We hire out small farm machines to smallholders on terraced hill farms. Our walk-behind tillers tire the users and come back damaged, so we want a ride-on tracked rotary tiller with a 35 hp diesel engine, for flooded and dry plots.

1. Volume is 200 a year, at an ex-works price near 12,000 euros.
2. It must fit our trailers and farm paths: at most 1,250 kg dry, 3.4 m long, 1.45 m wide and 1.7 m high.
3. Mean ground pressure stays under 25 kPa with full tanks and a 100 kg driver. Clearance between the tracks is at least 200 mm.
4. One pass tills at least 1.1 m wide and 100 mm deep, covers the machine's own track marks and levels the surface. Beside a bund, on either side, no more than 50 mm stays untilled.
5. Raised, the lowest point of the tiller is at least 300 mm off the ground.
6. It travels at 4.5 km/h or more, turns on the spot, climbs and descends 20° under control, and holds when parked.
7. Customers will hit roots and stones. The rotor must take 500 N m on a single blade without a joint slipping.
8. Step and footwell floor carry 1,000 N underfoot; the driver's grab rail takes a 500 N pull.
9. Running gear and rotor work in mud 200 mm deep.
10. Users are untrained. It must not start in gear or keep driving with an empty seat. It also works by radio remote control and can send data over the mobile network.
11. Our depots change blades and other soil-wearing parts with hand tools, and grease through standard nipples.
12. The maker is a farm-machinery fabricator with a foundry nearby. It will not buy press tools for this volume. Its deburring machine takes nothing over 300 mm; longer edges are dressed by hand.

---

## What the hill and the mud ask for

I take 1,100 kg dry, 100 kg of driver and about 70 kg of oil and fuel: 1,270 kg, or 12.5 kN.

- **Pressure.** Two tracks 250 mm wide with 1,120 mm on the ground give 0.56 m², so 22 kPa.
- **Climbing 20°.** 4.3 kN of slope and 1.8 kN of rolling drag need about 300 N m at each sprocket (pitch radius 100 mm).
- **Turning on the spot.** At a friction of 0.7 and 800 mm between tracks, each track pushes about 4 kN with its rolling drag, or 400 N m. This sets the travel motors.
- **A root.** 500 N m at a blade tip 195 mm out is 2.6 kN.

## Two choices that shape the machine

| Choice | Option | At the brief's limits | Result |
|---|---|---|---|
| Travel | One pump, a valve for each track | Descending 20° at 4.5 km/h, up to 5.3 kW must be burnt in the valves | Loses |
| Travel | A variable pump and motor for each track, in closed loops | The same power goes back to the engine; stepless both ways | Chosen |
| Rotor drive | Gear case at one end | The gears and bearings need a case 104 mm wide, over the 50 mm allowed beside a bund | Loses |
| Rotor drive | Gear case in the middle | 35 mm stays untilled at either side, but a middle strip needs its own tool | Chosen |

With oil already on board, the rotor and lift use it too, and no shaft has to follow the lift. The 25.7 kW (35 hp) diesel sits in front to balance the tiller. Pumps, driver and tanks follow behind it.

## Pull, cut and lift

**Travel.** A 315 cm³ orbital motor drives each seven-tooth sprocket directly: 770 N m at 180 bar, 900 at 210, against the 400 needed. At 140 rpm and 0.63 m a turn it makes 5.3 km/h. The motors have taper rollers for the track's pull and spring-applied parking brakes. A 12 mm plate, welded to the rear leg and stayed to the lift's bracket, carries each one.

**Rotor.** An 80 cm³ motor gives 240 N m at 540 rpm. Gears of 17, 49 and 37 teeth turn that into 248 rpm, rated at 450 N m with a 500 peak. The transfer gear takes 500 / 0.074 = 6.8 kN at each mesh. Both push the same way, so each of its two 6307 bearings carries 6.8 kN.

Six flanges hold 36 blades. At 2 km/h, three blades of one hand per flange bite every 45 mm. Two M12 bolts of class 10.9, 60 mm apart, clamp each blade. The root puts 6.8 kN on the outer bolt; 59 kN of preload at a friction of 0.15 grips with 8.9 kN. The clamped faces therefore stay unpainted.

**Middle strip.** The inner blades stop 69 mm from the middle. A share 110 mm wide breaks most of the 138 mm between them, down to 75 mm, and shields the gear case.

**Lift.** Tiller and clinging mud need about 1.6 kN m with the arms level. One 63/35 cylinder pulls 38.8 kN at 180 bar. Its lever is 74 mm at the bottom of the travel and 148 at the top, so it gives at least 2.9 kN m before friction. Its 110 mm stroke takes the blades from 122 mm below the track lugs to 386 above the ground.

**Levelling.** A sprung flap catches the clods. A board behind it floats on its own hinge, and two threaded stays set its height.

## One wheel cartridge, twelve times

Price decides the running gear. Ten road axles and two idlers share one cartridge: a turned housing, two 6205 bearings, two cassette seals and a live axle with a wheel on each end. On a bund the machine rocks on its middle wheels, which puts 6.2 kN on each middle cartridge. A solid block backs that saddle instead of a tube spacer.

## Pieces for 200 machines a year

| Pieces | Material | Process | What it asks of the shape |
|---|---|---|---|
| Rails, sills, legs, beams | S235 and S355 box section | Sawn, welded | Straight lengths; only the legs have angled ends |
| Frame and lift lugs, lift arms | S355, 12 mm | Laser-cut | Flat outlines |
| Track beams, idler forks | S355, 5 mm | Laser-cut, folded | One channel section for both |
| Hood, seat box, tanks | DC01, 1.5 and 2 mm | Laser-cut, folded | Straight bends, no press tools |
| Road and idler wheels | Ductile iron | Sand-cast, turned | A cup with 2° of draft |
| Gear case | Cast iron | Sand-cast, machined | Two equal halves from one pattern |
| Gears | 16MnCr5 | Hobbed, case-hardened | Solid blanks |
| Gear shafts | 42CrMo4 | Turned, hardened, ground | Ground journals |
| Bearing housings, rotor sockets and stubs | S355 | Turned | Round seats |
| Rotor hubs | C45 | Turned, broached, induction-hardened | Screwed on, so a worn spline can be changed |
| Blades | 42CrMo4, 8 mm | Laser-cut, bent, bevelled, hardened | One bend |
| Share, track skids | Wear steel, 450 HB | Laser-cut | Flat |

Bought: engine, pumps, motors, valves, cylinder, tracks, cooler, seat, bearings, seals, and the electrics except the controller board.

## Oil, hoses and wiring

The oil tank has a wing over the cylinder, which brings its filling to 46 l. The charge and gear pumps can draw 30 cm³ × 2,600 rpm = 78 l/min, so the oil rests about 35 s. A baffle keeps returning oil away from the strainer.

The hoses to travel motors, lift and rotor run under the deck between the sills, held down by hoops. The rotor's pair rises between the tanks and leaves at the rear in a loose arch that pays out as the tiller moves. Wiring is 12 V, with the fuse box as the loom's junction. CAN links valves, throttle, governor, remote receiver and the display with its 4G modem.

Neutral switches free the starter. An empty seat cuts the pumps off unless the remote control has taken over, and they stay off until the levers have been in neutral. The stop button breaks the feed to the fuel and valve solenoids.

## Building it and keeping it running

1. Weld the frame upside down on its deck; paint it; fit track skids, cylinder and tanks.
2. Fit idlers, wheel cartridges, travel motors and sprockets; lay on the tracks.
3. Lower in engine and pumps as one pack; add radiator, console, seat box and hood.
4. Build the gear case and both rotor halves, and raise them into the tiller frame.
5. Pin on the lift frame, bolt the tiller to it with four M16, then connect hoses and loom.

An M20 screw tensions each track over 60 mm. Blades, share shank and track skids are bolted. Bolts down into the guide would foul the tensioner's slide, so two M8 hold each 8 mm skid sideways to lugs on the guide's top. Lugs and bolt heads leave the track's horns at least 6 mm. At the belt the horns reach 43 mm from the middle and the idler's wheels begin at 51, so the track can stray 8 there and about 7 at the front lugs, and its horns can catch them. The lugs' ends must be bevelled on the horns' side to lead these past. With the track slackened and its horns lifted 22 mm, a skid comes out sideways. Six standard nipples grease the tensioner guides and rotor, and the cylinder's eyes have their own.

## Check against the brief

1. **Price:** not costed; that must be done before release. The shared cartridge, single case pattern, bought drives and lack of press tools serve it.
2. **Mass and size:** mass 1,100 kg by estimate without a roll-over frame, to be weighed with it. Length and width met: 3.22 m of 3.4 with the levelling board swung right up, and 1.31 m of 1.45. Height met as drawn, 1.51 m, but missed with a roll-over frame upright.
3. **Ground:** clearance met, 242 mm under the travel motors against 200. Mean pressure is 22 kPa as drawn, but 24.9 if the roll-over frame takes all its 150 kg (1,420 kg on 0.56 m²), so it hangs on the weighing.
4. **Tilling:** met for width (1.24 m against 1.1, over tracks of 1.05 m), depth (122 mm below the lugs against 100) and the edge (35 mm against 50). Missed in the middle: the share's point runs only 75 mm deep there and its wings, 8 mm higher, 67; they leave 14 mm either side to crumble. Its whole edge must cut 100 mm deep and the full 138 mm wide, ahead of the blades' circle; pull, shank and raised clearance have to be worked out anew. Levelling is to be tested.
5. **Raised tiller:** met as drawn, 351 mm under the share's point. The new share, deeper and farther forward, will hang lower and must still keep 300.
6. **Travel:** speed met, 5.3 km/h against 4.5. Torque suffices for slope and turning, 770 N m against 400; grip is to be tested. To be worked out, then tested: the engine's hold downhill, the parking brakes (240 N m each at 20°, roll-over frame included) and, from the centre of gravity, tipping with the tiller raised.
7. **Blade strike:** not shown yet. With clean faces and fully tightened bolts it is 8.9 kN of grip against 6.8, but below 45 kN of preload the blade slips, and a torque wrench's scatter can bring that. A way of tightening that keeps at least 46 must be set and tested. The hub's six M10 screws, at 27 kN each, grip 0.7 kN m even at a friction of 0.1.
8. **Driver's loads:** to be tested. The step's plate sees 115 MPa at its root and the grab rail's tube at most 124 MPa; the rail's 3 mm wall behind the step, the dash and the floor are the doubtful places. Their stresses must be worked out first, and any place that yields stiffened.
9. **Mud:** to be tested. Cassette seals guard wheels and rotor.
10. **Untrained users:** provided for; interlocks, remote control and data link are to be tested.
11. **Depot work:** met for blades, share, track skids, flap and levelling board, which are bolted, and for the standard nipples. Welded skids would need a welder when worn.
12. **Maker:** met: sheets have straight bends only, and pieces over 300 mm are dressed by hand. The long panels' edges cost bench time.

Trade-offs I accept: rated rotor torque leaves about 350 N m per track at 2 km/h, and an anti-stall valve slows travel before the engine stalls. Ramming a buried rock at full pull can bend the share's shank. That I don't accept: the new share needs a shank that stands the tracks' full grip, or a shear bolt that gives first.

## Rollover bars its hire, and the rotor's stop is untested

The seat has a lap belt but there is no roll-over frame; that must be settled before hire on steep ground. A frame must be added that guards the belted driver and folds to 1.7 m for the trailer; its strength and the lap belt's anchorage are to be tested, and it has 150 kg to spare by estimate. Upright, over a head at about 2.1 m (0.9 above the seat), it breaks the 1.7 m set for the paths; there it must be folded, and the machine driven by remote control from the ground. Whether that suits your customers is a question still open with you.

Without a brake the rotor would run on briefly when its oil is cut off. A brake valve in its motor then shuts the outlet, and a relief valve lets the motor turn only against 50 bar. That is 64 N m, or 139 at the rotor, which is rated at 450. How soon it stops is to be tested; the knock on the gears as the slack in teeth and splines closes has to be worked out before release.

The roll-over frame, the new share and the bevels on the skids' lugs are not drawn yet; all three must be made before release.

design.py (build123d, millimetres) builds the pieces and their assembly, and ends with product, the parts list, where each made piece names the folder of its shop programs. Its other words: bodies: what moves as one, the first standing still; joins: how the copies of a body hold; joints: a tree, each at 0 in the pose drawn; stops: copies that meet at the end of a range; loops: pins that close a linkage; couples: gears, screws, belts and cables; rolls: how it runs on the floor; springs: their two ends; cables: drawn only; order: each copy with the way it comes from, and how far; show: about six seconds of the product at work; along: threaded on before the wire is fixed; digs: goes into the ground; carries: the load of its use; yearly: how many are made in a year; spec: the ratings, loads, sizes and flows of such a product; drives: what moves each axis; tools: tool points with their payload. Part 1 of 7:

FILE: design.py
"""Ride-on tracked rotary tiller, 35 hp, all-hydraulic. x points to the rear, y to the driver's right, z up."""

import math
from functools import cache

from build123d import *


UP, DOWN, LEFT, RIGHT, FRONT, REAR = (0, 0, 1), (0, 0, -1), (0, -1, 0), (0, 1, 0), (-1, 0, 0), (1, 0, 0)
SIDES = (-1, 1)
CUT = Mode.SUBTRACT
CLEAR = {3: 3.4, 4: 4.5, 6: 6.6, 8: 9, 10: 11, 12: 13.5, 16: 17.5, 20: 22}  # clearance holes, ISO 273 medium
PITCH = {3: 0.5, 4: 0.7, 6: 1, 8: 1.25, 10: 1.5, 12: 1.75, 16: 2, 20: 2.5}
PLATE = 12  # all heavy lugs and brackets
TAB, TAPPED_TAB = 6, 8  # tabs on sheet
EDGE_BREAK = 0.3  # on the open cut edges of panels and plates over 300 long; smaller plates are tumbled
END_PLAY = 0.1  # behind each outer ring of a pair of bearings

# Deck frame. Box sections are (width, height, wall).
DECK_Z, DECK_T, DECK_Y = 536, 4, 380
DECK_FRONT, DECK_REAR, LEDGE_Y = -1745, -3, 412
RAIL, CROSS_TIE, SILL, LEG = (40, 60, 3), (40, 60, 5), (60, 80, 4), (60, 40, 4)
RAIL_Z = DECK_Z - DECK_T - RAIL[1] / 2
RAIL_Y, RAIL_FRONT = DECK_Y - RAIL[0] / 2, -1700
SILL_Y, SILL_FRONT = 190, -1035
SILL_Z = RAIL_Z - RAIL[1] / 2 - SILL[1] / 2
SILL_BOTTOM = SILL_Z - SILL[1] / 2
END_MEMBER_X = (RAIL_FRONT + RAIL[0] / 2, -70)
OUTRIGGER_X = (-1210, -960, -400)
CROSS_TIE_X = (-400, -220)  # either side of the cylinder's lugs
LEG_X = (-990, -370, -80)
HOSE_WAYS = [(-840, -12.5, 150, 265), (-145, 0, 100, 232)]  # in the deck: middle, length and width
SUMP_WAY = (-1222.5, 0, 555, 280)  # under the sump and the flywheel housing
WALL_WAYS, WALL_WAY, BOX_WAY_AT, BOX_WAY, WAY_R = [(-215, 656), (215, 756)], (90, 190), (113, 608), (110, 116), 25
HOOP_X, HOOP_Y, HOOP_H, HOOP_D, HOOP_R = (-355, -100), 140, 36, 8, 16  # they keep the hoses on the sill ties
BUMPER_AT, BUMPER_D, BUMPER_WALL, BUMPER_T = (-1765, 545), 35, 3, 6
CRUSH_SLEEVE, ROLLER_SPACER = (16, 2.5), (25, 5)  # tubes (diameter, wall) that bolts pull against
BUMPER_BOLT_X, STAND_BOLT_X, RAIL_BOLT_Z = (-1612, -1570), (-1395, -1350), 510
STEP_AT, STEP, STEP_HOLES = (-585, 516), (130, 90, 36), (4, 28, 14)  # step: length, reach and lip; holes: count, pitch and diameter

# Tracks: 250 wide, 38 links of 90, on a seven-tooth sprocket. At full depth their lugs pass 47 clear of the tiller's beam and 55 of its blades.
TRACK_Y, TRACK_W, TRACK_LINKS, TRACK_PITCH = 400, 250, 38, 90
BELT_T, LUG_H, HORN_H, HORN_Y = 20, 45, 22, (18, 45)
WHEEL_D, IDLER_D, TOP_ROLLER_D = 140, 190, 100
WHEEL_Z = LUG_H + BELT_T + WHEEL_D / 2
WHEEL_X = [-1095 + 280 * k for k in range(5)]
SPROCKET_AT, SPROCKET_TEETH, SPROCKET_TIP, SPROCKET_W = (100, 300), 7, 110, 24
SPROCKET_R = SPROCKET_TEETH * TRACK_PITCH / math.tau - BELT_T / 2
SPROCKET_HUB = (64, -46, 12)  # diameter, inner and outer face
IDLER_AT, IDLER_TRAVEL = (-1222, 290), 60
TOP_ROLLER_X, TOP_WAIST, TOP_BEARING_Z, ROLLER_POST_Y = -270, (36, 28), 57, 300  # waist: outside and inside diameter; the post's inner face
BEAM_W, BEAM_T, BEAM_R, BEAM_ABOVE, BEAM_BELOW = 80, 5, 6, 60, 8  # folded channel, heights from the axle
BEAM_TOP = WHEEL_Z + BEAM_ABOVE
BEAM_OVER = 42  # past the end axles
FIT_UP = 0.4  # play before welding, of the saddle block and of the motor plate's jaw
BEAM_INSIDE = BEAM_W - 2 * BEAM_T
SADDLE_BLOCK_W = BEAM_INSIDE - FIT_UP
BLOCK_AXLE_X, SADDLE_BLOCK_L, SADDLE_BEVEL = WHEEL_X[2], 120, 6  # a block bridges the middle saddle, on which the machine rocks over a bund
FORK_X, CUT_BACK = (-40, 120), 18  # the webs of fork and beam end so far past the axle
GUIDE, SLIDE, GUIDE_X, SLIDE_X = (60, 60, 4), (50, 50, 4), (-1035, -560), (45, 545)
GUIDE_Z = IDLER_AT[1] + BEAM_ABOVE - BEAM_T - SLIDE[1] / 2
GUIDE_POST, GUIDE_POST_X, GUIDE_NIPPLE_X = (40, 50, 4), (-890, -670), -970
SKID_X, SKID_H, SKID_RAMP = (-1010, -570), 35, (50, 16)  # on the guide, between the horns: the top run lies on it, and they pass 8 over the guide's end. Ramp: length and drop
SKID_T, SKID_BOLTS = 8, [(85, 14), (355, 14)]  # three links apart, so both bolts show between the horns; heads and lugs leave these at least 6, but the track can stray 8 at the idler, so the lugs' ends still need bevels
SLIDE_NUT = (45, 25)  # square, length
MOTOR_PLATE_Y = TRACK_Y - 62  # its inner face, on which the motor sits
MOTOR_PLATE_JAW = 10  # its height at the tip, over the rear leg

# Roller cartridge, from its middle outward: shoulder, 6205, cassette seal, and the wheel's collar, which runs inside the housing's mouth as a labyrinth; packed with grease
B6205, B1205, B6307, B6308 = (25, 52, 15), (25, 52, 15), (35, 80, 21), (40, 90, 23)
WHEEL_SEAL, ROTOR_SEAL, SEAL_SLEEVE_T, SLEEVE_GRIP = (35, 52, 10), (40, 62, 10), 1.2, 0.08
ROLLER_SHOULDER, ROLLER_END, HOUSING_D, HOUSING_NECK, HOUSING_BORE = 20, 50, 70, 66, 40
WHEEL_SEAL_Z, MUD_GAP = 46, 0.5  # the seal's outer face; the labyrinth's width
WHEEL_HUB = (ROLLER_SHOULDER + B6205[2], 61)
WHEEL_RIM, WHEEL_WEB, WHEEL_RIM_T, AXLE_END = (51, 84), 8, 9, 87
CAST_DRAFT = 2

# Splines: side fit, to JIS D 2001. Flank pressures at the reliefs: sprocket 75 MPa, pinion 25, rotor gear 20, hub 25
SPLINE_MODULE, SPLINE_ANGLE, SPLINE_SHIFT, SPLINE_DEPTHS = 2, 20, 0.8, (0.9, 0.45, 1)  # in modules from the pitch circle: the shaft's tip and root, and the hub's root
MOTOR_SPLINE, HUB_SPLINE, GEAR_SPLINE = 14, 17, 22  # teeth: sizes 32, 38 and 48
SPLINE_PLAY, HUB_PLAY, HOB_RELIEF = 0.15, 0.3, 16  # the rotor's hubs are centred by pilots, so their splines only drive

# Orbital motors: SAE A pilot, four M12 on 106.4, splined shaft 32 x 14 x 2
MOTOR_PILOT, MOTOR_PCD, MOTOR_SHAFT_L, MOTOR_SHOULDER, MOTOR_SPLINE_L = 82.55, 106.4, 70, 16, 44
TRAVEL_MOTOR_L, ROTOR_MOTOR_L, BRAKE_PORT, DRAIN_PORT, ADAPTER_H = 235, 160, 150, 44, 10  # the brake's port lies so far behind the flange, the drain's so far over the axis

# Engine and pump: SAE 5 flywheel housing, SAE 6.5 flywheel, SAE B pump flange
ENGINE_AT = (-975, 0, 720)
SAE5_D, SAE5_PILOT, SAE5_PCD, SAE_B_PILOT, SAE_B_BOLTS = 356, 314.3, 333.4, 101.6, 146
PUMP_PLATE_T, PUMP_SPIGOT = 9, 3
FOOT_X, MOUNT_OUT, MOUNT_Y, MOUNT_D, MOUNT_H = (-1310, -1115), 60, 255, 70, 50  # each mount stands outward of its foot's middle; its height is the loaded one
MOUNT_BOLTS, MOUNT_FLANGE_T = 110, 3
BLOCK_Y, FOOT_T, FOOT_W, FOOT_BOLTS, FOOT_BOLT_Z = 155, 8, 80, 45, 658
COUPLING_D, COUPLING_PCD, FLYWHEEL_FACE, FLYWHEEL_RECESS = 215.9, 200, -48, 4
PUMP_SECTIONS = (100, 100, 64, 44)  # piston pumps for the left and the right track, gear pumps for rotor and lift
RADIATOR_X, RADIATOR_BOLTS, RADIATOR_NECKS = -1635, ((-10, 30), 265), ((170, 1078), (200, 574))
FAN_D, FAN_RING, FAN_BLADES_X, BELT_X, V_BELT = 400, 416, -598, -543, (12, 8)  # from the flywheel housing's face
FAN_PITCH = -19  # of the blades: the engine turns anticlockwise at its flywheel, and the fan draws air in through the grille
PULLEYS = [(0, 0, 52), (190, 150, 26), (0, 150, 43)]  # crank, alternator and fan: y, z and the radius under the belt
AIR_CLEANER_AT, AIR_FOOT, STAND_T, STAND_W = (-1280, -425, 810), 112, 6, 80
INTAKE_AT, EXHAUST_AT, SILENCER_Y = (-1160, -230, 1030), (-1210, 185, 970), 365
FILTER_Y, FILTER_Z, FILTER_BOLT_X = -300, (945, 670), (-975, -1000)

# Hood
HOOD_X, HOOD_NOSE, HOOD_Y, HOOD_TOP_Y = (-1738, -943), -1775, 300, 255
HOOD_Z, HOOD_T, HOOD_R = (557, 1088, 1187), 1.5, 3  # hem, crease, top
HOOD_OPENING = (-1510, 1018)
HOOD_SLOT_X, HOOD_SLOT_Z, HOOD_SLOT = -1620, [955 - 37.5 * k for k in range(10)], (150, 14)
GRILLE_SLOT, GRILLE_ROWS, GRILLE_PITCH = (160, 26), [1030 - 37.5 * k for k in range(12)], 175  # 0.14 m2
HOOD_BOLT_X, HOOD_BOLT_Y = (-1717, -965), 150

# Console
CONSOLE_X, CONSOLE_T, CONSOLE_R = (-940, -731), 2.5, 2.5
DASH_Z, DASH_CREASE, DASH_EDGE_Z, DASH_HEM_Z, FOOTWELL_Z = 1200, -795, 1178, 1063, 703
CONSOLE_BOLT_X, CONSOLE_BOLT_Y = [-922 + 160 * k for k in range(4)], 398
DASH_BOLTS = ((-917, 180), (305, 1095))  # on top (x, y), on the rear face (y, z)
LEVER_AT, LEVER_Y, LEVER_D, LEVER_SWING = (-835, 1225), (-55.5, -18.5, 18.5, 55.5), 12, 12
LEVER_R, LEVER_THREAD, HOLDER_H = 30, 28, 30
STRAIGHT_LEVER, BENT_LEVER = [(0, 0, 12), (0, 0, 240)], [(0, 0, 12), (0, 0, 50), (35, 0, 162), (175, 0, 230)]
VALVE_FACE, VALVE_BOLT_Y, VALVE_BOLT_Z = -875, 120, (1080, 1130)
GRAB_X, GRAB_Y, GRAB_Z, GRAB_D, GRAB_WALL, GRAB_R, GRAB_END = -880, 285, 1313, 22, 2, 44, 30
RAIL_END_D, POST_THREAD, SEAT_RAIL_R = 25, 16, 45
RECEIVER_AT, DISPLAY_AT, AERIAL_AT, KEY_AT = (-882, -342), (-815, 332), (-815, 262), (-840, -140)
STOP_AT = (340, 1138)
THROTTLE_AT, THROTTLE_SWING = (-840, 160), 270
CLIP_AT, CLIP_LOOP, CLIP_T = (185, 1075), (18, 22), 1.5  # behind the dash; loop: its bore, and its height over the bolt
SIDE_EYE_AT, SIDE_EYE_D = (-905, 1165), 22
CONTROLLER_AT, FUSE_BOX_AT, BOX_EARS = (265, 920), (-265, 920), 176  # on the front wall
BOARD, BOARD_HOLES, BOARD_Z = (130, 90, 1.6), (40, 80), 10  # holes: their pitch, and their rows apart
GLAND_X, GLAND_Z, HEADER_Y = (-40, 0, 40), 16, -28
BATTERY_AT, BATTERY = (-812, 250), (175, 242, 190)  # EN 50342 size L2
BATTERY_BOLT_DX, BATTERY_NOTCH_Y = 108, 25
FLOOR_X, FLOOR_TOP, FLOOR_T, FLOOR_LIP, FLOOR_POST_X = (-720, -412), 700, 3, 25, (-675, -510)  # it covers the hoses in the footwell
FLOOR_NOTCH, FLOOR_HOLES = (-620, 60), (50, 55, 20)  # round the pump: end and half width; for grip and draining: pitches and diameter

# Seat box and tanks
BOX_X, BOX_OVERHANG, BOX_Z, BOX_T = (-410, 0), 62, 1050, 2
LAMP_PANEL_X, LAMP_PANEL_Z, BOX_KNEE_Z, BOX_EDGE_W, PANEL_HOLE_AT = 52, 900, 855, 25, (-50, 935)
BOX_SLOT_X, BOX_SLOT_Z, BOX_SLOT = (-287, -121), [792 - 38 * k for k in range(4)], (124, 13)
BOX_FRONT_BOLTS, BOX_REAR_BOLT, STRAINER_WAY = (-436, (-325, 0, 325)), (-19, 315), 86
BEARER, BEARER_X = (40, 20, 2), (-340, -70)
SEAT_BOLT_X, SEAT_BOLT_Y, SEAT_W, BACK_SEAM_Z = (-372, -35), 160, 460, 160
LAMP_Y, LAMP_Z, LAMP_BOLTS = 275, 977, 50
SEAT_LEAD_AT, LAMP_LEAD_Z = (-124, -96), 952
SEAT_RAIL_Z, SEAT_RAIL_Y, SEAT_RAIL_X, SEAT_RAIL_D, SEAT_POST_X, SEAT_POST_D = 1202, 350, (-325, 75), 20, (-309, 12), 16
TANK_X, TANK_Y, TANK, TANK_T = -217.5, 262, (355, 212, 474), 2
TANK_Z, TANK_BOLTS = DECK_Z + PLATE, (160, (127, -62))  # four bolts, each beside a rail: apart, and inward from the tank's middle
FILLER_AT, FILLER_D, FILLER_THREAD, FILLER_H, DIPSTICK = (-37.5, -45), 60, 56, 60, (4, 400)
# The oil tank has a wing over the cylinder: 50 l in all, 46 filled. The baffle sends the returning oil through the wing to the strainer. Places are from the tank's middle
WING_X, WING_Z, WING_REACH = (-172, 83), (230, 468), 270
WINDOW_X, WINDOW, BAFFLE_NOTCH = (-130, 42), (60, 210), 15
SUCTION_Z, SUCTION_BOSS, SUCTION_D, SUCTION_BORE, STRAINER = 44, (70, 14), 48.3, 41, (52, 150)  # DN40, in the front end: the strainer comes out into the footwell
LEAK_OIL_AT, LEAK_OIL_BOSS, LEAK_OIL_THREAD = (26, 36), (35, 14), (22, 1.5)  # for the case drain, behind the baffle and under the oil, DN16
TANK_BOSS, DRAIN_AT, DRAIN_WAY, TAP_X, TAP_Z = (25, 14), (-30, 20), 36, -150, (41, 424)  # bosses M12 for the drains, the fuel tap and the leak-off
OIL_FILTER_AT, OIL_FILTER_PCD, OIL_FILTER_BORE, OIL_FILTER_FLANGE, FILTER_PAD_T = (-262, 832), 112, 72, 12, 10

# Lift
PIVOT, CYLINDER_BASE, CYLINDER_EYE = (45, 530), (-340, 655), (170, 623)
PIN_D, PIN_L, PIN_BOSS, CROSS_HOLE = 30, 95, (60, 30), 10.5
PIVOT_TUBE, BRACE_TUBE, BRACE_AT = (60, 36), (50, 40), (260, 520)  # outside and inside diameter
BRACKET_Y = SILL_Y + SILL[0] / 2
BUSH = (30, 38, 30, 46, 4)  # bore, outside, length, flange, its thickness
PIVOT_TUBE_Y = BRACKET_Y - BUSH[4] - 1
ARM_Y, EYE_W = 134, 35  # the arms' inner faces; the cylinder's eyes
CYLINDER_CLOSED, CYLINDER_STROKE, CYLINDER_BORE, CYLINDER_ROD, CYLINDER_TUBE = 425, 110, 63, 35, 75

# Tiller: places are (x, z) from the rotor's axis
ROTOR_AT, TILLER_Y = (545, 195), 650
SIDE_PLATE_T, CHEEK_T, TILLER_HOOD_T, CASE_LUG_T = 6, 10, 3, 10
TILLER_INSIDE = TILLER_Y - SIDE_PLATE_T - CHEEK_T
FRONT_BEAM, FRONT_BEAM_AT, REAR_BEAM, REAR_BEAM_AT = (40, 40, 4), (-170, 198), (50, 50, 4), (160, 225)
HOOD_CREST = (-50, 232)  # the blades pass 38 under the hood, and the gap opens again toward the front beam
HOOD_RIB_ARCH, HOOD_RIB_LAND = (-20, 208, 200), 6  # a rib's lower edge: crown and radius, and its ends over the beams' undersides; the blades bend away from it and pass 33 clear
SIDE_BOLTS = [(4, 156), (92, 176), (69, 151), (69, 116), (-56, 134)]
HITCH_BOLTS, HITCH_HOLE, HOOD_GAP, BEAM_PAD_Y = [(-170, 250), (-122, 300)], 16.5, 54, 210
HITCH_Y = ARM_Y + 1.5 * PLATE

# Centre share: it breaks the strip between the inner blades, and its tail shields the gear case
SHARE_TIP, SHARE_RAKE, SHARE_T, SHARE_HALF = (-130, -190), 22, 8, [(75, 55), (110, 55), (150, 32), (230, 32)]  # half widths along it
SHANK_X, SHANK_FOOT, SHANK_BOLTS, SHANK_HOLE, SHANK_PLAY = (-204, -148), (28, 105), [(-176, 150), (-176, 78)], 12.5, 0.4

# Gear case
MODULE, TEETH, FACE, BACKLASH, HOB_TIP = 4, (17, 49, 37), 32, 0.2, 0.3  # the hob's tip radius is in modules
TRANSFER_Z = MODULE * (TEETH[1] + TEETH[2]) / 2
INPUT_Z = TRANSFER_Z + MODULE * (TEETH[0] + TEETH[1]) / 2
CASE_WALLS = [(0, 0, 90), (0, TRANSFER_Z, 113), (0, INPUT_Z, 60)]
CASE_WALL, CASE_ROOM, CASE_FLANGE, CASE_FLANGE_T = 8, 22, 23, 12
CASE_BOSS = ((112, 58), (102, 52), (120, 52))  # diameter and height at the rotor, transfer and input shafts
CASE_BOLTS = [(s * x, z) for s in SIDES for x, z in ((51, -88), (103, 0), (114, 80), (125, 168), (30, 369))]
CASE_LUG_BOLTS = [(97, 262), (78, 306)]
DOWEL_FIT = 0.02  # the dowel holes are so much under size
JOURNAL_FIT = 0.01  # the journals are so much over size, k6, as the load runs round the inner rings; the case's bores are H7
JOURNAL_R, OUTPUT_JOURNAL_R = (B6307[0] + JOURNAL_FIT) / 2, (B6308[0] + JOURNAL_FIT) / 2
CASE_DOWELS, CASE_PLUGS, CAP_PCD, CAP_THREAD = [(-108, 41), (108, 41)], [(-62, 262), (51, -53)], 98, 18
TRANSFER_SEAT, OUTPUT_STEP, PILOT_END, OUTPUT_L = 36, 60, 84, 136  # the output shaft: where its journals, its pilots and its splines end
PLUG_PAD, PLUG_FACE, PLUG_THREAD = (26, 37), (20, 2), 12  # pad: width and height; spot face: diameter and depth
LEAD_IN, O_RING, O_RING_GROOVE = 0.8, (76, 2), (76.9, 46, 2.65)  # groove: diameter, start and width
BREATHER_H = 110  # over its plug
INPUT_END, ADAPTER_END, ADAPTER_D, ADAPTER_BORE, SLEEVE = 80, 150, (118, 74, 130), 58, (50, 90)

# Rotor
ROTOR_TUBE, ROTOR_TUBE_Y, FLANGE_Y, FLANGE_D, FLANGE_T = (75, 6), (132, 582), (160, 345, 530), 228, 8
TUBE_SEAT, SPIGOT_PLAY = (64, 30), 0.1  # the tube's ends are faced and bored so wide and deep
WRAP_CUP, WRAP_GUARD, WRAP_GUARD_Y = (120, 112, 49), (80, 2.5), (586, 628)  # they reach over the seals' bosses; cup: outside and inside diameter, and rim

# Blades: each shank lies ahead of the axis, so its edge sweeps back and sheds straw, and its foot has 25 degrees of relief, of which 4 km/h take 13.
BLADE_W, BLADE_T, BLADE_R, BLADE_BEND, BLADE_FOOT = 40, 8, 30, 72, 89
BLADE_TIP_R, BLADE_LEAD, BLADES, STAGGER = 195, 64, 6, 20
# Places along the shank. 500 N m on one blade put 6.8 kN on its outer bolt, which grips the bare faces with 8.9 kN at a friction of 0.15
BLADE_ROOT, BLADE_ROOT_R, BLADE_BOLT_X, BLADE_HOLE, BLADE_EDGE_X = -8, 12, (10, 70), 12.5, 92
BEVEL, BEVEL_LAND, BEVEL_RUN_OUT = 30, 2, 9.5  # run-out: its radius on the edge

# Inner end of each half: a hardened hub on the shaft's ground pilot, screwed to a blind socket. Grease goes from the socket through the spline and out under the hub's seal.
HUB_FLOAT, PILOT_PLAY = 3, 0.06  # float: either way along the shaft; with the pilot's 0.3 degrees of tilt it takes what welding leaves
HUB_BACK, HUB_END, HUB_SPIGOT, HUB_PCD, HUB_SCREW = 96, 140, (54, 10), 88, (10, 30)  # spigot: diameter and length
HUB_RECESS, GREASE_WAY = (52, 4), (24, 3)  # behind the pilot: diameter and width; past it: radius and diameter
SOCKET_D, COUNTERBORE, CAP_HEAD = 108, 18, (16, 10)
SHAFT_SEAL_D = 40  # shaft diameter
SHAFT_SEAL_OD = 62  # outer diameter, of the housing's bore
SHAFT_SEAL_W = 7  # width
SHAFT_SEAL_DUST = 1  # dust lips: 0 for type A, 1 for type AS
HUB_SEAL = (SHAFT_SEAL_D, SHAFT_SEAL_OD, SHAFT_SEAL_W)

# Outer end: a self-aligning bearing, held both ways on the stub and in its housing, locates the half, so the seal bears no thrust.
END_BEARING_Y, END_HOUSING, END_BOLT_PCD, END_PILOT = 614, (71, 110, 600), 86, 40  # housing: barrel, flange, where it begins
COVER_O_RING, COVER_GROOVE, NIPPLE_SUNK = (48, 2), (48.9, 637, 2.65), 7

# Grease nipples, DIN 71412 A
GREASE_NIPPLE_D = 6  # thread, major diameter
GREASE_NIPPLE_DEEP = 5.5  # length of the thread
GREASE_NIPPLE_AF = 7  # hexagon, across flats
GREASE_NIPPLE_BODY = 3  # height of the hexagon
GREASE_NIPPLE_ANGLE = 0  # the head's lean from the thread's axis
GREASE_NIPPLE_Z = 3  # height at which the head's axis leaves the thread's
GREASE_NIPPLE_OUT = 0  # along the head's axis to its foot
GREASE_NIPPLE_HEAD = 6.5  # diameter of the head's bead, which the coupler grips
NIPPLE_PROUD, COUPLER_ROOM = 1.5, 25  # on a tube the taper seats so far out; the gun needs so wide a way

# Flap
FLAP_AT, FLAP_LEAN, FLAP_L, FLAP_LIP, FLAP_T, FLAP_Y, FLAP_RANGE = (178, 184), 22, 248, 40, 2.5, 630, 40
KNUCKLE, KNUCKLE_BORE, LUG_T = (25, 60), 18.5, 8
ROD_Y, ROD_PIN, TRUNNION_AT, TRUNNION = 500, (197, 44), (228, 240), (25, 50)  # pin: down the flap and off it
ROD_EYE, ROD_L, EYE_SLEEVE = (28, 16, 38), 260, (18, 2.5)  # eye: diameter, length below and above its pin
ROD_THREADS = (42, 18)  # for the nut and for the eye
SPRING_WIRE, SPRING_D, SPRING_COILS, SPRING_PRELOAD = 3, 22.5, 22, 20
ROD_STOP = (15, 1)  # a tube inside each spring stops the raised flap

# Leveller: places are (along its slope, off it) from the top tube
LEVELLER_AT, LEVELLER_SLOPE, LEVELLER_PIVOT, LEVELLER_RANGE = (870, 490), 52, (-54, 36), 50  # at full depth the board floats up to 190 over the ground
BOW_D, BOW_WALL, BOW_R, BOW_Y, BOW_L = 32, 5, 64, 420, 272
STAY_Y, STAY_OFF, STAY_D, STAY_X, STAY_BRACKET_X = 450, 40, 20, (36, 318), 85
BOARD_BAR, BOARD_BAR_X, BOARD_END, BOARD_LIP, RIB_T = (40, 40, 2), 345, 462, 30, 4
LEVELLER_SLEEVE = (22, 2.5)
POST_H, BAR_D, BAR_WALL, BAR_Z, BAR_L, HEAD_LAP = 120, 40, 4, 342, 118, 60  # the two heads lap the bar's sides


# ---------------------------------------------------------------- shapes and places that many pieces use

def polar(r, angle):
    return r * math.cos(math.radians(angle)), r * math.sin(math.radians(angle))


def ring(pcd, count, start=0):
    return [polar(pcd / 2, start + 360 * k / count) for k in range(count)]


def toward(point, way, x=None):
    """A place whose z points that way."""
    return Location(Plane(point, x_dir=x or (RIGHT if abs(way[0]) == 1 else REAR), z_dir=way))


def outward(x, y, z, key=None):
    """The left and the right place at half width y, with z pointing away from the middle."""
    return [toward((x, s * y, z), (0, s, 0), key) for s in SIDES]


def pair(x, y, z):
    return [Pos(x, s * y, z) for s in SIDES]


def outline(corners, plane=Plane.XY):
    """A face through corners (u, v), or (u, v, radius) where they are rounded."""
    if sum(a[0] * b[1] - a[1] * b[0] for a, b in zip(corners, [*corners[1:], corners[0]])) < 0:
        corners = corners[::-1]
    points, arcs = [Vector(*c[:2]) for c in corners], []
    for k, corner in enumerate(corners):
        here, radius = points[k], corner[2] if len(corner) > 2 else 0
        back, on = (points[k - 1] - here).normalized(), (points[(k + 1) % len(points)] - here).normalized()
        half = math.radians(back.get_angle(on)) / 2
        reach = radius / math.tan(half)
        arcs.append((here + back * reach, here + (back + on).normalized() * (radius / math.sin(half) - radius), here + on * reach) if radius else (here,))
    edges = []
    for arc, following in zip(arcs, [*arcs[1:], arcs[0]]):
        if len(arc) > 1:
            edges.append(Edge.make_three_point_arc(*arc))
        if (following[0] - arc[-1]).length > 1e-6:
            edges.append(Edge.make_line(arc[-1], following[0]))
    return plane.location * Face(Wire(edges))


def folded(path, t, radius, plane):
    """The section of a folded sheet: one face follows path, and the metal lies to the left of it."""
    points = [Vector(*p) for p in path]
    ways = [(b - a).normalized() for a, b in zip(points, points[1:])]
    near, far = [], []
    for point, a, b in zip(points, [ways[0], *ways], [*ways, ways[-1]]):
        turn = a.cross(b).Z
        other = point + Vector(-a.Y - b.Y, a.X + b.X) * (t / (1 + a.dot(b)))
        radii = (0, 0) if abs(turn) < 1e-9 else (radius + t, radius) if turn > 0 else (radius, radius + t)
        near.append((point.X, point.Y, radii[0]))
        far.append((other.X, other.Y, radii[1]))
    return outline(near + far[::-1], plane)


def leaving_angles(circles):
    """Where a band that runs anticlockwise round circles (u, v, radius) leaves each of them, in degrees."""
    return [math.degrees(math.atan2(b[1] - a[1], b[0] - a[0]) - math.acos((a[2] - b[2]) / math.dist(a[:2], b[:2]))) for a, b in zip(circles, [*circles[1:], circles[0]])]


def wrapped(circles, grow=0, plane=Plane.XY):
    """The face inside that band."""
    angles, edges = leaving_angles(circles), []
    on = lambda circle, angle: Vector(*circle[:2]) + Vector(*polar(circle[2] + grow, angle))
    for k, circle in enumerate(circles):
        start, sweep_angle = angles[k - 1], (angles[k] - angles[k - 1]) % 360
        edges.append(Edge.make_three_point_arc(*(on(circle, start + f * sweep_angle) for f in (0, 0.5, 1))))
        edges.append(Edge.make_line(on(circle, angles[k]), on(circles[(k + 1) % len(circles)], angles[k])))
    return plane.location * Face(Wire(edges))


def block(x, y, z, radius=0, mode=Mode.ADD):
    """A box between the ranges x, y and z, with all edges rounded."""
    (x0, x1), (y0, y1), (z0, z1) = sorted(x), sorted(y), sorted(z)
    solid = Solid.make_box(x1 - x0, y1 - y0, z1 - z0, Plane((x0, y0, z0)))
    add(solid.fillet(radius, solid.edges()) if radius else solid, mode=mode)


def barrel(start, way, d, length, radius=0, mode=Mode.ADD):
    """A cylinder from start, with its rims rounded."""
    solid = Solid.make_cylinder(d / 2, length, Plane(start, z_dir=way))
    add(solid.fillet(radius, solid.edges().filter_by(GeomType.CIRCLE)) if radius else solid, mode=mode)


def holes(points, way, d, depth):
    add([Solid.make_cylinder(d / 2, depth, Plane(p, z_dir=way)) for p in points], mode=CUT)


def tapped(points, way, d, depth):
    """Blind threads, each with its core hole three pitches deeper."""
    holes(points, way, d, depth)
    holes(points, way, round(d - PITCH[d] + 0.01, 1), depth + 3 * PITCH[d])


def lead_in(point, way, d):
    """Chamfers the mouth of a bore."""
    add(Solid.make_cone(d / 2 + LEAD_IN, d / 2, LEAD_IN, Plane(point, z_dir=way)), mode=CUT)


def square_rims(panel):
    """The cut edges that are still square, on both faces of the sheet piece that is being built."""
    beside, skin, rims = {}, list(panel.faces().sort_by(SortBy.AREA)[-2:]), []
    for face in panel.faces():
        for edge in face.edges():
            beside.setdefault(edge, []).append(face)
    for face in skin:  # each face of the sheet runs on through its bends
        for edge in face.edges():
            one, other = (near.normal_at(edge @ 0.5) for near in beside[edge])
            if one.get_angle(other) < 1:
                skin += [near for near in beside[edge] if near not in skin]
            elif one.get_angle(other) > 60:
                rims.append(edge)
    return rims


def break_edges(panel, size, where=lambda point: True):
    """Chamfers those edges; a size of 0 leaves the piece as the laser does."""
    if size:
        chamfer([edge for edge in square_rims(panel) if where(edge @ 0.5)], size)


def cross_holes(points, d):
    """Holes (x, z) right through along y."""
    holes([(x, -1000, z) for x, z in points], RIGHT, d, 2000)


def bent(points, radius):
    with BuildLine() as line:
        FilletPolyline(*points, radius=radius) if len(points) > 2 else Line(*points)
    return line.wire()


def pipe(points, radius, d, bore=0):
    """Round stock along a bent line."""
    path = bent(points, radius)
    plane = Plane(points[0], z_dir=Vector(points[1]) - Vector(points[0]))
    add(Solid.sweep(Face(Wire.make_circle(d / 2, plane), [Wire.make_circle(bore / 2, plane)] if bore else []), path))


def box_section(section):
    w, h, wall = section
    with BuildSketch() as sketch:
        RectangleRounded(w, h, 1.5 * wall)
        RectangleRounded(w - 2 * wall, h - 2 * wall, 0.5 * wall, mode=CUT)
    return sketch.sketch


def box_length(section, length):
    with BuildPart() as tube:
        extrude(box_section(section), length)
    return tube.part


def tube_length(d, wall, length):
    with BuildPart() as tube:
        with BuildSketch():
            Circle(d / 2)
            Circle(d / 2 - wall, mode=CUT)
        extrude(amount=length)
    return tube.part


def turned(profile):
    """Adds the body of a profile of (radius, z)."""
    revolve(outline(profile, Plane.XZ), Axis.Z)


def round_piece(profile):
    with BuildPart() as piece:
        turned(profile)
    return piece.part


def both_ends(half):
    """A profile that is the same either side of z = 0, from its upper half."""
    return [*half, *((r, -z) for r, z in half[::-1])]


def flat(corners, t):
    """Adds a plate in the x-z plane, centred on y = 0."""
    extrude(outline(corners, Plane.XZ), t / 2, both=True)


def half_tooth(r, teeth, module, flank, backlash):
    """Degrees from the middle of an involute tooth to its side, at radius r."""
    pitch = module * teeth / 2
    roll = lambda radius: math.tan(a := math.acos(pitch * math.cos(math.radians(flank)) / radius)) - a
    return math.degrees((math.pi * module / 2 - backlash) / (2 * pitch) + roll(pitch) - roll(r))


def gear_face(teeth, module=MODULE, flank=20, addendum=1, dedendum=1.25, backlash=BACKLASH):
    """Involute teeth, the first on +x, with the roots that a hob's rounded tip leaves."""
    pitch, lean, step, corner = module * teeth / 2, math.radians(flank), 360 / teeth, HOB_TIP * module
    base, tip, depth = pitch * math.cos(lean), pitch + addendum * module, dedendum * module - corner
    land = (math.pi * module / 2 + backlash) / 2 - depth * math.tan(lean) - corner / math.cos(lean)
    root = []  # (radius, degrees from the tooth's middle)
    for slope in map(math.radians, (90, flank + 45, flank + 25, flank + 13, flank + 5)):
        under = depth + corner * math.sin(slope)
        aside = under / math.tan(slope)
        root.append((math.hypot(pitch - under, aside), step / 2 - math.degrees(math.atan2(aside, pitch - under) - (depth / math.tan(slope) - land) / pitch)))
    low = max(root[-1][0], base) + module / 8
    side = root + [(r, half_tooth(r, teeth, module, flank, backlash)) for r in (low + (tip - low) * k / 5 for k in range(6))]
    edges = []
    for k in range(teeth):
        at = lambda r, angle: Vector(*polar(r, k * step + angle))
        edges += [Edge.make_spline([at(r, s * angle) for r, angle in side]) for s in SIDES]
        for r, start, end in ((tip, -side[-1][1], side[-1][1]), (*root[0], step - root[0][1])):
            edges.append(Edge.make_three_point_arc(at(r, start), at(r, (start + end) / 2), at(r, end)))
    return Face(Wire(edges))


spline_tip = lambda teeth: round(SPLINE_MODULE * (teeth / 2 + SPLINE_DEPTHS[0]), 1)
spline_relief = lambda teeth: round(SPLINE_MODULE * (teeth / 2 - SPLINE_DEPTHS[1]) - 0.2, 1)
spline_bore = lambda teeth: SPLINE_MODULE * teeth / 2
SPLINE_FULLNESS = 2 * SPLINE_SHIFT * SPLINE_MODULE * math.tan(math.radians(SPLINE_ANGLE))  # what the shift adds to a tooth


def shaft_spline(teeth, start, end, play=SPLINE_PLAY):
    """Cuts the gaps of a spline into a shaft along z."""
    with BuildSketch(Plane.XY.offset(start)) as gaps:
        Circle(spline_tip(teeth) + 2)
        add(gear_face(teeth, SPLINE_MODULE, SPLINE_ANGLE, SPLINE_DEPTHS[2], SPLINE_DEPTHS[1], play - SPLINE_FULLNESS), mode=CUT)
    extrude(gaps.sketch, end - start, mode=CUT)


def broach_outline(teeth):
    """The corners of the broach for a splined bore."""
    radii = [spline_bore(teeth) + SPLINE_MODULE * SPLINE_DEPTHS[2] * share for share in (-0.1, 0.4, 1)]
    return [polar(r, 360 * k / teeth + s * half_tooth(r, teeth, SPLINE_MODULE, SPLINE_ANGLE, -SPLINE_FULLNESS)) for k in range(teeth) for s in SIDES for r in radii[::-s]]


def hub_spline(teeth):
    extrude(outline(broach_outline(teeth)), 500, both=True, mode=CUT)


# ---------------------------------------------------------------- standard parts

HEXAGON = {6: (10, 4, 5.2, 8), 8: (13, 5.3, 6.8, 9.2), 10: (16, 6.4, 8.4, 11.4), 12: (18, 7.5, 10.8, 14.4), 16: (24, 10, 14.8, 19.6), 20: (30, 12.5, 18, 24)}  # flats, head, nut, lock nut


def hexagon(flats, height):
    corner = flats / math.sqrt(3)
    with BuildPart() as head:
        with BuildSketch():
            RegularPolygon(corner, 6)
        extrude(amount=height)
        ease = 0.8 * (corner - flats / 2)
        revolve(outline([(0, 0), (flats / 2, 0), (corner + 0.1, ease), (corner + 0.1, height - ease), (flats / 2, height), (0, height)], Plane.XZ), Axis.Z, mode=Mode.INTERSECT)
    return head.part


@cache
def make_bolt(d, length):
    with BuildPart() as bolt:
        add(hexagon(*HEXAGON[d][:2]))
        barrel((0, 0, 0), DOWN, d, length)
    return bolt.part


@cache
def make_nut(d, locking=False):
    flats, _, height, lock_height = HEXAGON[d]
    with BuildPart() as nut:
        add(hexagon(flats, height))
        if locking:
            turned([(0, height), (0.47 * flats, height), (0.4 * flats, lock_height), (0, lock_height)])
        holes([(0, 0, 0)], UP, d, lock_height)
    return nut.part


def make_steel_nut(d):
    """An all-metal lock nut of full height, DIN 980 V."""
    flats = HEXAGON[d][0]
    with BuildPart() as nut:
        add(hexagon(flats, 0.8 * d))
        turned([(0, 0.8 * d), (0.47 * flats, 0.8 * d), (0.4 * flats, d), (0, d)])
        holes([(0, 0, 0)], UP, d, d)
    return nut.part


def make_weld_nut():
    with BuildPart() as nut:
        add(hexagon(13, 10))
        barrel((0, 0, 0), UP, 22.5, 2)
        holes([(0, 0, 0)], UP, 8, 10)
    return nut.part


def make_small_screw(d, length, head, height):
    with BuildPart() as screw:
        barrel((0, 0, 0), UP, head, height, 0.3)
        barrel((0, 0, 0), DOWN, d, length)
    return screw.part


def make_washer(bore, d, t):
    return tube_length(d, (d - bore) / 2, t)


def make_inner_ring(bearing):
    bore, d, width = bearing
    return tube_length(bore + 0.32 * (d - bore), 0.16 * (d - bore), width)


def make_outer_ring(bearing):
    bore, d, width = bearing
    inside, edge = (bore + 0.32 * (d - bore)) / 2 + 0.05, d / 2 - 0.16 * (d - bore)
    return round_piece([(inside, 0.3), (edge, 0.3), (edge, 0), (d / 2, 0), (d / 2, width), (edge, width), (edge, width - 0.3), (inside, width - 0.3)])


def make_seal(seal):
    """The case of a cassette seal, with three lips that run on its own sleeve; the mud side is on z = 0."""
    land, r, w = seal[0] / 2 + SEAL_SLEEVE_T, seal[1] / 2, seal[2]
    lips = [point for k in range(3) for point in ((land + 2.5, w - 2.5 * k), (land, w - 2.5 * k - 1))]
    return round_piece([(r - 2, 0), (r - 0.4, 0), (r, 0.8), (r, w - 0.8), (r - 0.4, w), *lips, (land + 2.5, SEAL_SLEEVE_T + 0.5), (r - 2, SEAL_SLEEVE_T + 0.5)])


def make_seal_sleeve(seal):
    """The seal's hardened sleeve and slinger, which turn with the shaft."""
    bore, land, rim, w = (seal[0] - SLEEVE_GRIP) / 2, seal[0] / 2 + SEAL_SLEEVE_T, seal[1] / 2 - 2.4, seal[2]
    return round_piece([(bore, 0), (rim, 0), (rim, SEAL_SLEEVE_T), (land, SEAL_SLEEVE_T), (land, w), (bore, w)])


def make_shaft_seal_seal():
    r, h, w = SHAFT_SEAL_D / 2, (SHAFT_SEAL_OD - SHAFT_SEAL_D) / 2, SHAFT_SEAL_W  # h is the room between shaft and housing
    ring = [(0.93, 0), (1, 0.1), (1, 0.9), (0.93, 1), (0.76, 1), (0.72, 0.95), (0.72, 0.28)]
    # the lip touches the shaft at 0.72 of the width: steep (45 deg) on the oil side, shallow (25 deg) on the air side
    lip = [(0.3, 0.28), (0.25, 0.42), (0.3, 0.56), (0.3, 0.76), (0.36, 0.8), (0.36, 0.88), (0.3, 0.95), (0.23, 0.95), (0, 0.72), (0.205, 0.28), (0.22, 0)]
    with BuildPart() as seal:
        with BuildSketch(Plane.XZ):
            with BuildLine():
                Polyline(*[(r + a * h, b * w) for a, b in ring], *[(r + a * w, b * w) for a, b in lip], close=True)
            make_face()
            with Locations((r + 0.34 * w, 0.66 * w)):
                Circle(0.07 * w)  # the garter spring, in its groove, a little to the air side of the edge
            if SHAFT_SEAL_DUST:
                with BuildLine():
                    Polyline(*[(r + a * w, b * w) for a, b in [(0.25, 0.02), (0.25, 0.2), (0, 0.1), (0, 0.04)]], close=True)
                make_face()
        revolve(axis=Axis.Z)
    return seal.part


def make_grease_nipple_nipple():
    lean = math.radians(GREASE_NIPPLE_ANGLE)
    along = (math.sin(lean), 0, math.cos(lean))
    with BuildPart() as nipple:
        Cylinder(GREASE_NIPPLE_D / 2, GREASE_NIPPLE_DEEP, align=(Align.CENTER, Align.CENTER, Align.MAX))
        chamfer(nipple.edges().group_by(Axis.Z)[0], 0.6)
        with BuildSketch():
            RegularPolygon(GREASE_NIPPLE_AF / 2, 6, major_radius=False, rotation=30)  # a flat faces +x
        extrude(amount=GREASE_NIPPLE_BODY)
        with BuildSketch(Plane(origin=(0, 0, GREASE_NIPPLE_Z), x_dir=(along[2], 0, -along[0]), z_dir=(0, -1, 0))):  # half the head
            f = GREASE_NIPPLE_OUT
            Polygon((0, 0), (3, 0), (3, f), (2.45, f + 1.4), (2.45, f + 2.8), (GREASE_NIPPLE_HEAD / 2, f + 3.8), (GREASE_NIPPLE_HEAD / 2, f + 4.9), (1.6, f + 7.5), (0, f + 7.5), align=None)
        revolve(axis=Axis((0, 0, GREASE_NIPPLE_Z), along))
        with Locations(Plane(origin=(0, 0, GREASE_NIPPLE_Z), x_dir=(along[2], 0, -along[0]), z_dir=along).offset(GREASE_NIPPLE_OUT + 7.5)):
            Cylinder(1, 1, mode=Mode.SUBTRACT)
            with Locations((0, 0, -0.9)):
                Sphere(0.9)  # the ball that closes it
        with Locations((0, 0, -GREASE_NIPPLE_DEEP)):
            Cylinder(1.25, GREASE_NIPPLE_DEEP + GREASE_NIPPLE_Z, align=(Align.CENTER, Align.CENTER, Align.MIN), mode=Mode.SUBTRACT)
    return nipple.part


def make_sealing_cap():
    r = B6205[1] / 2
    return round_piece([(0, 0), (r - 0.4, 0), (r, -0.8), (r, -6.2), (r - 0.4, -7), (r - 2, -7), (r - 2, -2), (0, -2)])


def make_dowel():
    return round_piece([(0, 0), (3.2, 0), (4, 0.8), (4, 19.2), (3.2, 20), (0, 20)])


CLIP_GROOVE = (23.9, 1.3)  # DIN 471, for a 25 mm shaft


def make_circlip():
    with BuildPart() as clip:
        with BuildSketch():
            with Locations((0, 0.6)):
                Circle(14.4)
            Circle(CLIP_GROOVE[0] / 2, mode=CUT)
            with Locations((0, -13)):
                Rectangle(3, 10, mode=CUT)
        extrude(amount=1.2)
    return clip.part


def make_thin_nut():
    with BuildPart() as nut:
        add(hexagon(18, 6))
        holes([(0, 0, 0)], UP, 12, 6)
    return nut.part


def make_o_ring(size):
    with BuildPart() as seal:
        Torus(sum(size) / 2, size[1] / 2)
    return seal.part


def box_plug(section):
    """A ribbed insert for the end of a box section; its ribs are drawn as one face."""
    w, h, wall = section
    with BuildPart() as plug:
        with BuildSketch():
            RectangleRounded(w, h, 1.5 * wall)
        extrude(amount=3)
        extrude(box_section((w - 2 * wall + 0.2, h - 2 * wall + 0.2, 2)), -12)
    return plug.part


def edge_trim(size, t):
    """A rubber channel round an opening in sheet that lies under z = 0."""
    rounded = lambda grow, z: outline([(a * (size[0] / 2 + grow), b * (size[1] / 2 + grow), WAY_R + grow) for a, b in ((-1, -1), (1, -1), (1, 1), (-1, 1))], Plane.XY.offset(z))
    with BuildPart() as trim:
        extrude(rounded(3.5, 0), 2)
        extrude(rounded(0, 0), -t)
        loft([rounded(1.2, -t), rounded(-0.5, -t - 2.5)])
        extrude(rounded(-2, 2), -t - 4.5, mode=CUT)
    return trim.part


def make_bush():
    bore, d, length, flange, t = BUSH
    return round_piece([(bore / 2, t), (flange / 2, t), (flange / 2, 0), (d / 2, 0), (d / 2, t - length + 0.6), (d / 2 - 0.6, t - length), (bore / 2, t - length)])


# ---------------------------------------------------------------- welded frame

OUTER_RAIL_L = DECK_REAR - RAIL_FRONT
INNER_RAIL_L = END_MEMBER_X[1] - END_MEMBER_X[0] - RAIL[0]
END_MEMBER_L = 2 * RAIL_Y - RAIL[0]
OUTRIGGER_L = RAIL_Y - SILL_Y - RAIL[0]
CROSS_TIE_L = 2 * SILL_Y - RAIL[0]
SILL_L, SILL_TIE_L, SILL_TIE_Z = -SILL_FRONT, 2 * SILL_Y - SILL[0], SILL_BOTTOM + 26
LEG_L = math.hypot(TRACK_Y - SILL_Y, SILL_BOTTOM - BEAM_TOP)
LEG_LEAN = math.degrees(math.atan2(TRACK_Y - SILL_Y, SILL_BOTTOM - BEAM_TOP))
GUIDE_POST_L = GUIDE_Z - GUIDE[1] / 2 - BEAM_TOP
TOP_RUN = [(x, z + r) for (x, z), r in ((IDLER_AT, IDLER_D / 2), (SPROCKET_AT, SPROCKET_R))]
TOP_ROLLER_AT = TOP_ROLLER_X, TOP_RUN[0][1] + (TOP_RUN[1][1] - TOP_RUN[0][1]) * (TOP_ROLLER_X - IDLER_AT[0]) / (SPROCKET_AT[0] - IDLER_AT[0]) - TOP_ROLLER_D / 2
LUG_Y = EYE_W / 2 + 1 + PLATE / 2  # the lugs either side of a cylinder's eye
LUG_SLOT = (CROSS_TIE_X[0] + RAIL[0] / 2, CROSS_TIE_X[1] - RAIL[0] / 2)

CONSOLE_FEET = [(x, s * CONSOLE_BOLT_Y) for s in SIDES for x in CONSOLE_BOLT_X]

RADIATOR_FEET = [(RADIATOR_X + x, s * RADIATOR_BOLTS[1]) for s in SIDES for x in RADIATOR_BOLTS[0]]
BATTERY_FEET = [(BATTERY_AT[0] + a * BATTERY_BOLT_DX, BATTERY_AT[1] + BATTERY_NOTCH_Y) for a in SIDES]
TANK_FEET = [(TANK_X + a * TANK_BOLTS[0] / 2, s * (TANK_Y - y)) for s in SIDES for a in SIDES for y in TANK_BOLTS[1]]
BOX_FRONT_FEET = [(BOX_FRONT_BOLTS[0], y) for y in BOX_FRONT_BOLTS[1]]
BOX_REAR_FEET = [(BOX_REAR_BOLT[0], s * BOX_REAR_BOLT[1]) for s in SIDES]
HOOD_FEET = [(HOOD_BOLT_X[0], s * HOOD_BOLT_Y) for s in SIDES]
ENGINE_FEET = [(x + a * MOUNT_OUT, s * MOUNT_Y) for s in SIDES for a, x in zip(SIDES, FOOT_X)]
MOUNT_FEET = [(x + a * MOUNT_BOLTS / 2, y) for x, y in ENGINE_FEET for a in SIDES]
DRAINS = [(TANK_X - s * DRAIN_AT[0], s * (TANK_Y - DRAIN_AT[1])) for s in SIDES]
FLOOR_POSTS = [(x, s * SILL_Y) for s in SIDES for x in FLOOR_POST_X]


def make_deck(edge_break=EDGE_BREAK):
    edge = [(DECK_FRONT, RAIL_Y - 30, 10), (RAIL_FRONT, RAIL_Y - 30, 10), (RAIL_FRONT, DECK_Y - 5), (CONSOLE_X[0] - 25, DECK_Y - 5, 5), (CONSOLE_X[0] - 5, LEDGE_Y, 5),
            (BOX_X[0], LEDGE_Y, 5), (BOX_X[0], DECK_Y, 5), (DECK_REAR, DECK_Y, 5), (DECK_REAR, 275, 5), (END_MEMBER_X[1] + 30, 260, 5)]
    with BuildPart() as deck:
        with BuildSketch():
            add(outline([*edge, *((c[0], -c[1], *c[2:]) for c in edge[::-1])]))
            for x, y, length, width in [SUMP_WAY, *HOSE_WAYS]:
                with Locations((x, y)):
                    RectangleRounded(length, width, WAY_R, mode=CUT)
            with Locations([(sum(LUG_SLOT) / 2, s * LUG_Y) for s in SIDES]):
                Rectangle(LUG_SLOT[1] - LUG_SLOT[0] + 0.4, PLATE + 0.4, mode=CUT)
            with Locations(CONSOLE_FEET + RADIATOR_FEET + BATTERY_FEET + BOX_FRONT_FEET + BOX_REAR_FEET + HOOD_FEET):
                Circle(CLEAR[8] / 2, mode=CUT)
            with Locations(MOUNT_FEET + TANK_FEET):
                Circle(CLEAR[10] / 2, mode=CUT)
            with Locations(DRAINS):
                Circle(DRAIN_WAY / 2, mode=CUT)
        extrude(amount=-DECK_T)
        break_edges(deck, edge_break)
    return deck.part


def make_outer_rail():
    with BuildPart() as rail:
        extrude(box_section(RAIL), OUTER_RAIL_L)
        holes([(-RAIL[0] / 2, RAIL_BOLT_Z - RAIL_Z, x - RAIL_FRONT) for x in BUMPER_BOLT_X + STAND_BOLT_X], REAR, CRUSH_SLEEVE[0], RAIL[0])
    return rail.part


def make_step():
    """Origin: on the rail's side, in the middle of the tread's top."""
    (length, reach, lip), (count, pitch, d) = STEP, STEP_HOLES
    with BuildPart() as step:
        extrude(folded([(0, 0), (-reach, 0), (-reach, -lip)], TAB, TAB * 1.5, Plane.YZ), length / 2, both=True)
        holes([((k - (count - 1) / 2) * pitch, -reach / 2, 0) for k in range(count)], DOWN, d, TAB)
    return step.part


def make_crush_sleeve():
    return tube_length(*CRUSH_SLEEVE, RAIL[0])


def make_inner_rail():
    return box_length(RAIL, INNER_RAIL_L)


def make_end_member():
    return box_length(RAIL, END_MEMBER_L)


def make_outrigger():
    return box_length(RAIL, OUTRIGGER_L)


def make_cross_tie():
    return box_length(CROSS_TIE, CROSS_TIE_L)


def make_sill():
    return box_length(SILL, SILL_L)


def make_sill_tie():
    return box_length(LEG, SILL_TIE_L)


HOOP_PATH = [(0, -HOOP_Y, 0), (0, -HOOP_Y, HOOP_H), (0, HOOP_Y, HOOP_H), (0, HOOP_Y, 0)]


def make_hose_hoop():
    with BuildPart() as hoop:
        pipe(HOOP_PATH, HOOP_R, HOOP_D)
    return hoop.part


def make_leg():
    slope = math.tan(math.radians(LEG_LEAN)) * LEG[1]
    with BuildPart() as leg:
        extrude(box_section(LEG).moved(Pos(0, 0, -LEG[1])), LEG_L + 2 * LEG[1])
        extrude(outline([(-LEG[1], -slope), (LEG[1], slope), (LEG[1], LEG_L + slope), (-LEG[1], LEG_L - slope)], Plane.YZ), LEG[0], both=True, mode=Mode.INTERSECT)
    return leg.part


def channel(x, axles):
    """Adds the folded channel of beam and fork, with a saddle and a bolt hole for each roller housing."""
    y = BEAM_W / 2
    extrude(folded([(y, -BEAM_BELOW), (y, BEAM_ABOVE), (-y, BEAM_ABOVE), (-y, -BEAM_BELOW)], BEAM_T, BEAM_R, Plane.YZ.offset(x[0])), x[1] - x[0])
    with BuildSketch(Plane.XZ) as saddles:
        with Locations([(at, -20) for at in axles]):
            SlotCenterToCenter(40, HOUSING_NECK, rotation=90)
    extrude(saddles.sketch, BEAM_W, both=True, mode=CUT)
    holes([(at, 0, BEAM_ABOVE) for at in axles], DOWN, CLEAR[12], BEAM_T)


def cut_back(x, way):
    """Takes the top corner off a channel's end, past the axle at x."""
    extrude(outline([(x + way * CUT_BACK, BEAM_ABOVE + 1), (x + way * CUT_BACK, 45, 5), (x + way * 60, 8), (x + way * 60, BEAM_ABOVE + 1)], Plane.XZ), BEAM_W, both=True, mode=CUT)


def make_track_beam(edge_break=EDGE_BREAK):
    axles = [x - WHEEL_X[0] for x in WHEEL_X]
    with BuildPart() as beam:
        channel((-BEAM_OVER, axles[-1] + BEAM_OVER), axles)
        cut_back(axles[-1], 1)  # for the sprocket
        break_edges(beam, edge_break)
    return beam.part


ROLLER_SPACER_L = BEAM_ABOVE - BEAM_T - HOUSING_D / 2


def make_roller_spacer():
    return tube_length(*ROLLER_SPACER, ROLLER_SPACER_L)


def make_saddle_block():
    """z runs across the beam. The upper bevels clear the bends; the lower ones are welded flush to the webs from end to end."""
    with BuildPart() as saddle:
        with BuildSketch():
            Rectangle(ROLLER_SPACER_L, SADDLE_BLOCK_L)
        extrude(amount=SADDLE_BLOCK_W)
        chamfer(saddle.edges().filter_by(Axis.Y), SADDLE_BEVEL)
        holes([(-ROLLER_SPACER_L / 2, 0, SADDLE_BLOCK_W / 2)], REAR, CLEAR[12], ROLLER_SPACER_L)
    return saddle.part


def make_guide_post():
    return box_length(GUIDE_POST, GUIDE_POST_L)


def make_guide_tube():
    with BuildPart() as tube:
        extrude(box_section(GUIDE), GUIDE_X[1] - GUIDE_X[0])
        holes([(GUIDE[0] / 2, 0, GUIDE_NIPPLE_X - GUIDE_X[0])], FRONT, GREASE_NIPPLE_D, GUIDE[2])
    return tube.part


def make_track_skid(edge_break=EDGE_BREAK):
    (run, drop), length = SKID_RAMP, SKID_X[1] - SKID_X[0]
    with BuildPart() as skid:
        flat([(0, 0), (length, 0), (length, SKID_H - drop, 8), (length - run, SKID_H, 80), (run, SKID_H, 80), (0, SKID_H - drop, 8)], SKID_T)
        cross_holes(SKID_BOLTS, CLEAR[8])
        break_edges(skid, edge_break)
    return skid.part


def make_skid_lug():
    """Stands on the guide, on the skid's inner side."""
    z = SKID_BOLTS[0][1]
    with BuildPart() as lug:
        flat([(-20, 0), (20, 0), (20, z + 10, 6), (-20, z + 10, 6)], TAPPED_TAB)
        cross_holes([(0, z)], 8)
    return lug.part


def make_guide_end():
    with BuildPart() as end:
        with BuildSketch():
            RectangleRounded(GUIDE[0] + 10, GUIDE[1] + 10, 8)
            Circle(10.25, mode=CUT)
        extrude(amount=PLATE)
    return end.part


MOTOR_BOLTS = ring(MOTOR_PCD, 4, 45)


def on_leg(y):
    """The height of a leg's middle at y."""
    return BEAM_TOP + (TRACK_Y - y) / math.tan(math.radians(LEG_LEAN))


def make_motor_plate():
    """Its root is welded to the rear leg's back, and its jaw along the leg's top, where the lean opens a groove."""
    root, middle_z = LEG_X[2] + LEG[0] / 2 - SPROCKET_AT[0], on_leg(MOTOR_PLATE_Y + PLATE / 2) - SPROCKET_AT[1]
    half = (LEG[1] / math.sin(math.radians(LEG_LEAN)) + PLATE / math.tan(math.radians(LEG_LEAN)) + FIT_UP) / 2
    tip, low, high = root - LEG[0], middle_z - half, middle_z + half
    with BuildPart() as plate:
        flat([(root, low), (-95, middle_z - 26, 30), (70, middle_z - 26, 68), (70, 66, 66), (-110, 66, 30), (tip, high + MOTOR_PLATE_JAW, 5), (tip, high), (root, high)], PLATE)
        cross_holes([(0, 0)], MOTOR_PILOT + 0.05)
        cross_holes(MOTOR_BOLTS, CLEAR[12])
    return plate.part


def make_motor_stay():
    """Ties the motor plate to the pivot bracket; x runs inward."""
    span, top = MOTOR_PLATE_Y - BRACKET_Y - PLATE, SILL_BOTTOM + 60 - SPROCKET_AT[1]
    with BuildPart() as stay:
        flat([(0, -60), (span - 25, top - 130, 40), (span, top - 45), (span, top), (span - 22, top, 10), (span - 32, top - 75, 20), (0, 35)], PLATE)
    return stay.part


def make_roller_post():
    root, middle_z = LEG_X[1] + LEG[0] / 2 - TOP_ROLLER_X, on_leg(ROLLER_POST_Y + PLATE / 2) - TOP_ROLLER_AT[1]
    with BuildPart() as post:
        flat([(root, middle_z - 21), (root + 25, middle_z - 21, 10), (26, -30, 25), (26, 26, 24), (-26, 26, 24), (root, middle_z + 21)], PLATE)
        cross_holes([(0, 0)], CLEAR[12])
    return post.part


def make_pivot_bracket():
    low, high = SILL_BOTTOM + 10 - PIVOT[1], SILL_BOTTOM + SILL[1] - 10 - PIVOT[1]
    with BuildPart() as bracket:
        flat([(-175, low, 8), (5, low, 30), (44, -40, 40), (44, 44, 42), (-44, 44, 42), (-48, high, 15), (-175, high, 8)], PLATE)
        cross_holes([(0, 0)], PIN_D + 0.3)
    return bracket.part


def make_cylinder_lug():
    (x0, x1), deck = (x - CYLINDER_BASE[0] for x in LUG_SLOT), DECK_Z - CYLINDER_BASE[1]
    with BuildPart() as lug:
        flat([(x0, deck - 56), (x1, deck - 56), (x1, deck + 20, 10), (31, -52, 15), (31, 40, 30), (x0, 40, 36)], PLATE)
        cross_holes([(0, 0)], PIN_D + 0.3)
    return lug.part


PIN_BOSS_PROFILE = [(PIN_D / 2 + 0.1, 0), (PIN_BOSS[0] / 2 - 0.5, 0), (PIN_BOSS[0] / 2 - 0.5, PIN_BOSS[1] - 2), (PIN_BOSS[0] / 2 - 2.5, PIN_BOSS[1]), (PIN_D / 2 + 1.1, PIN_BOSS[1]), (PIN_D / 2 + 0.1, PIN_BOSS[1] - 1)]
PIN_BOLT_Z = PIN_BOSS[1] - 13
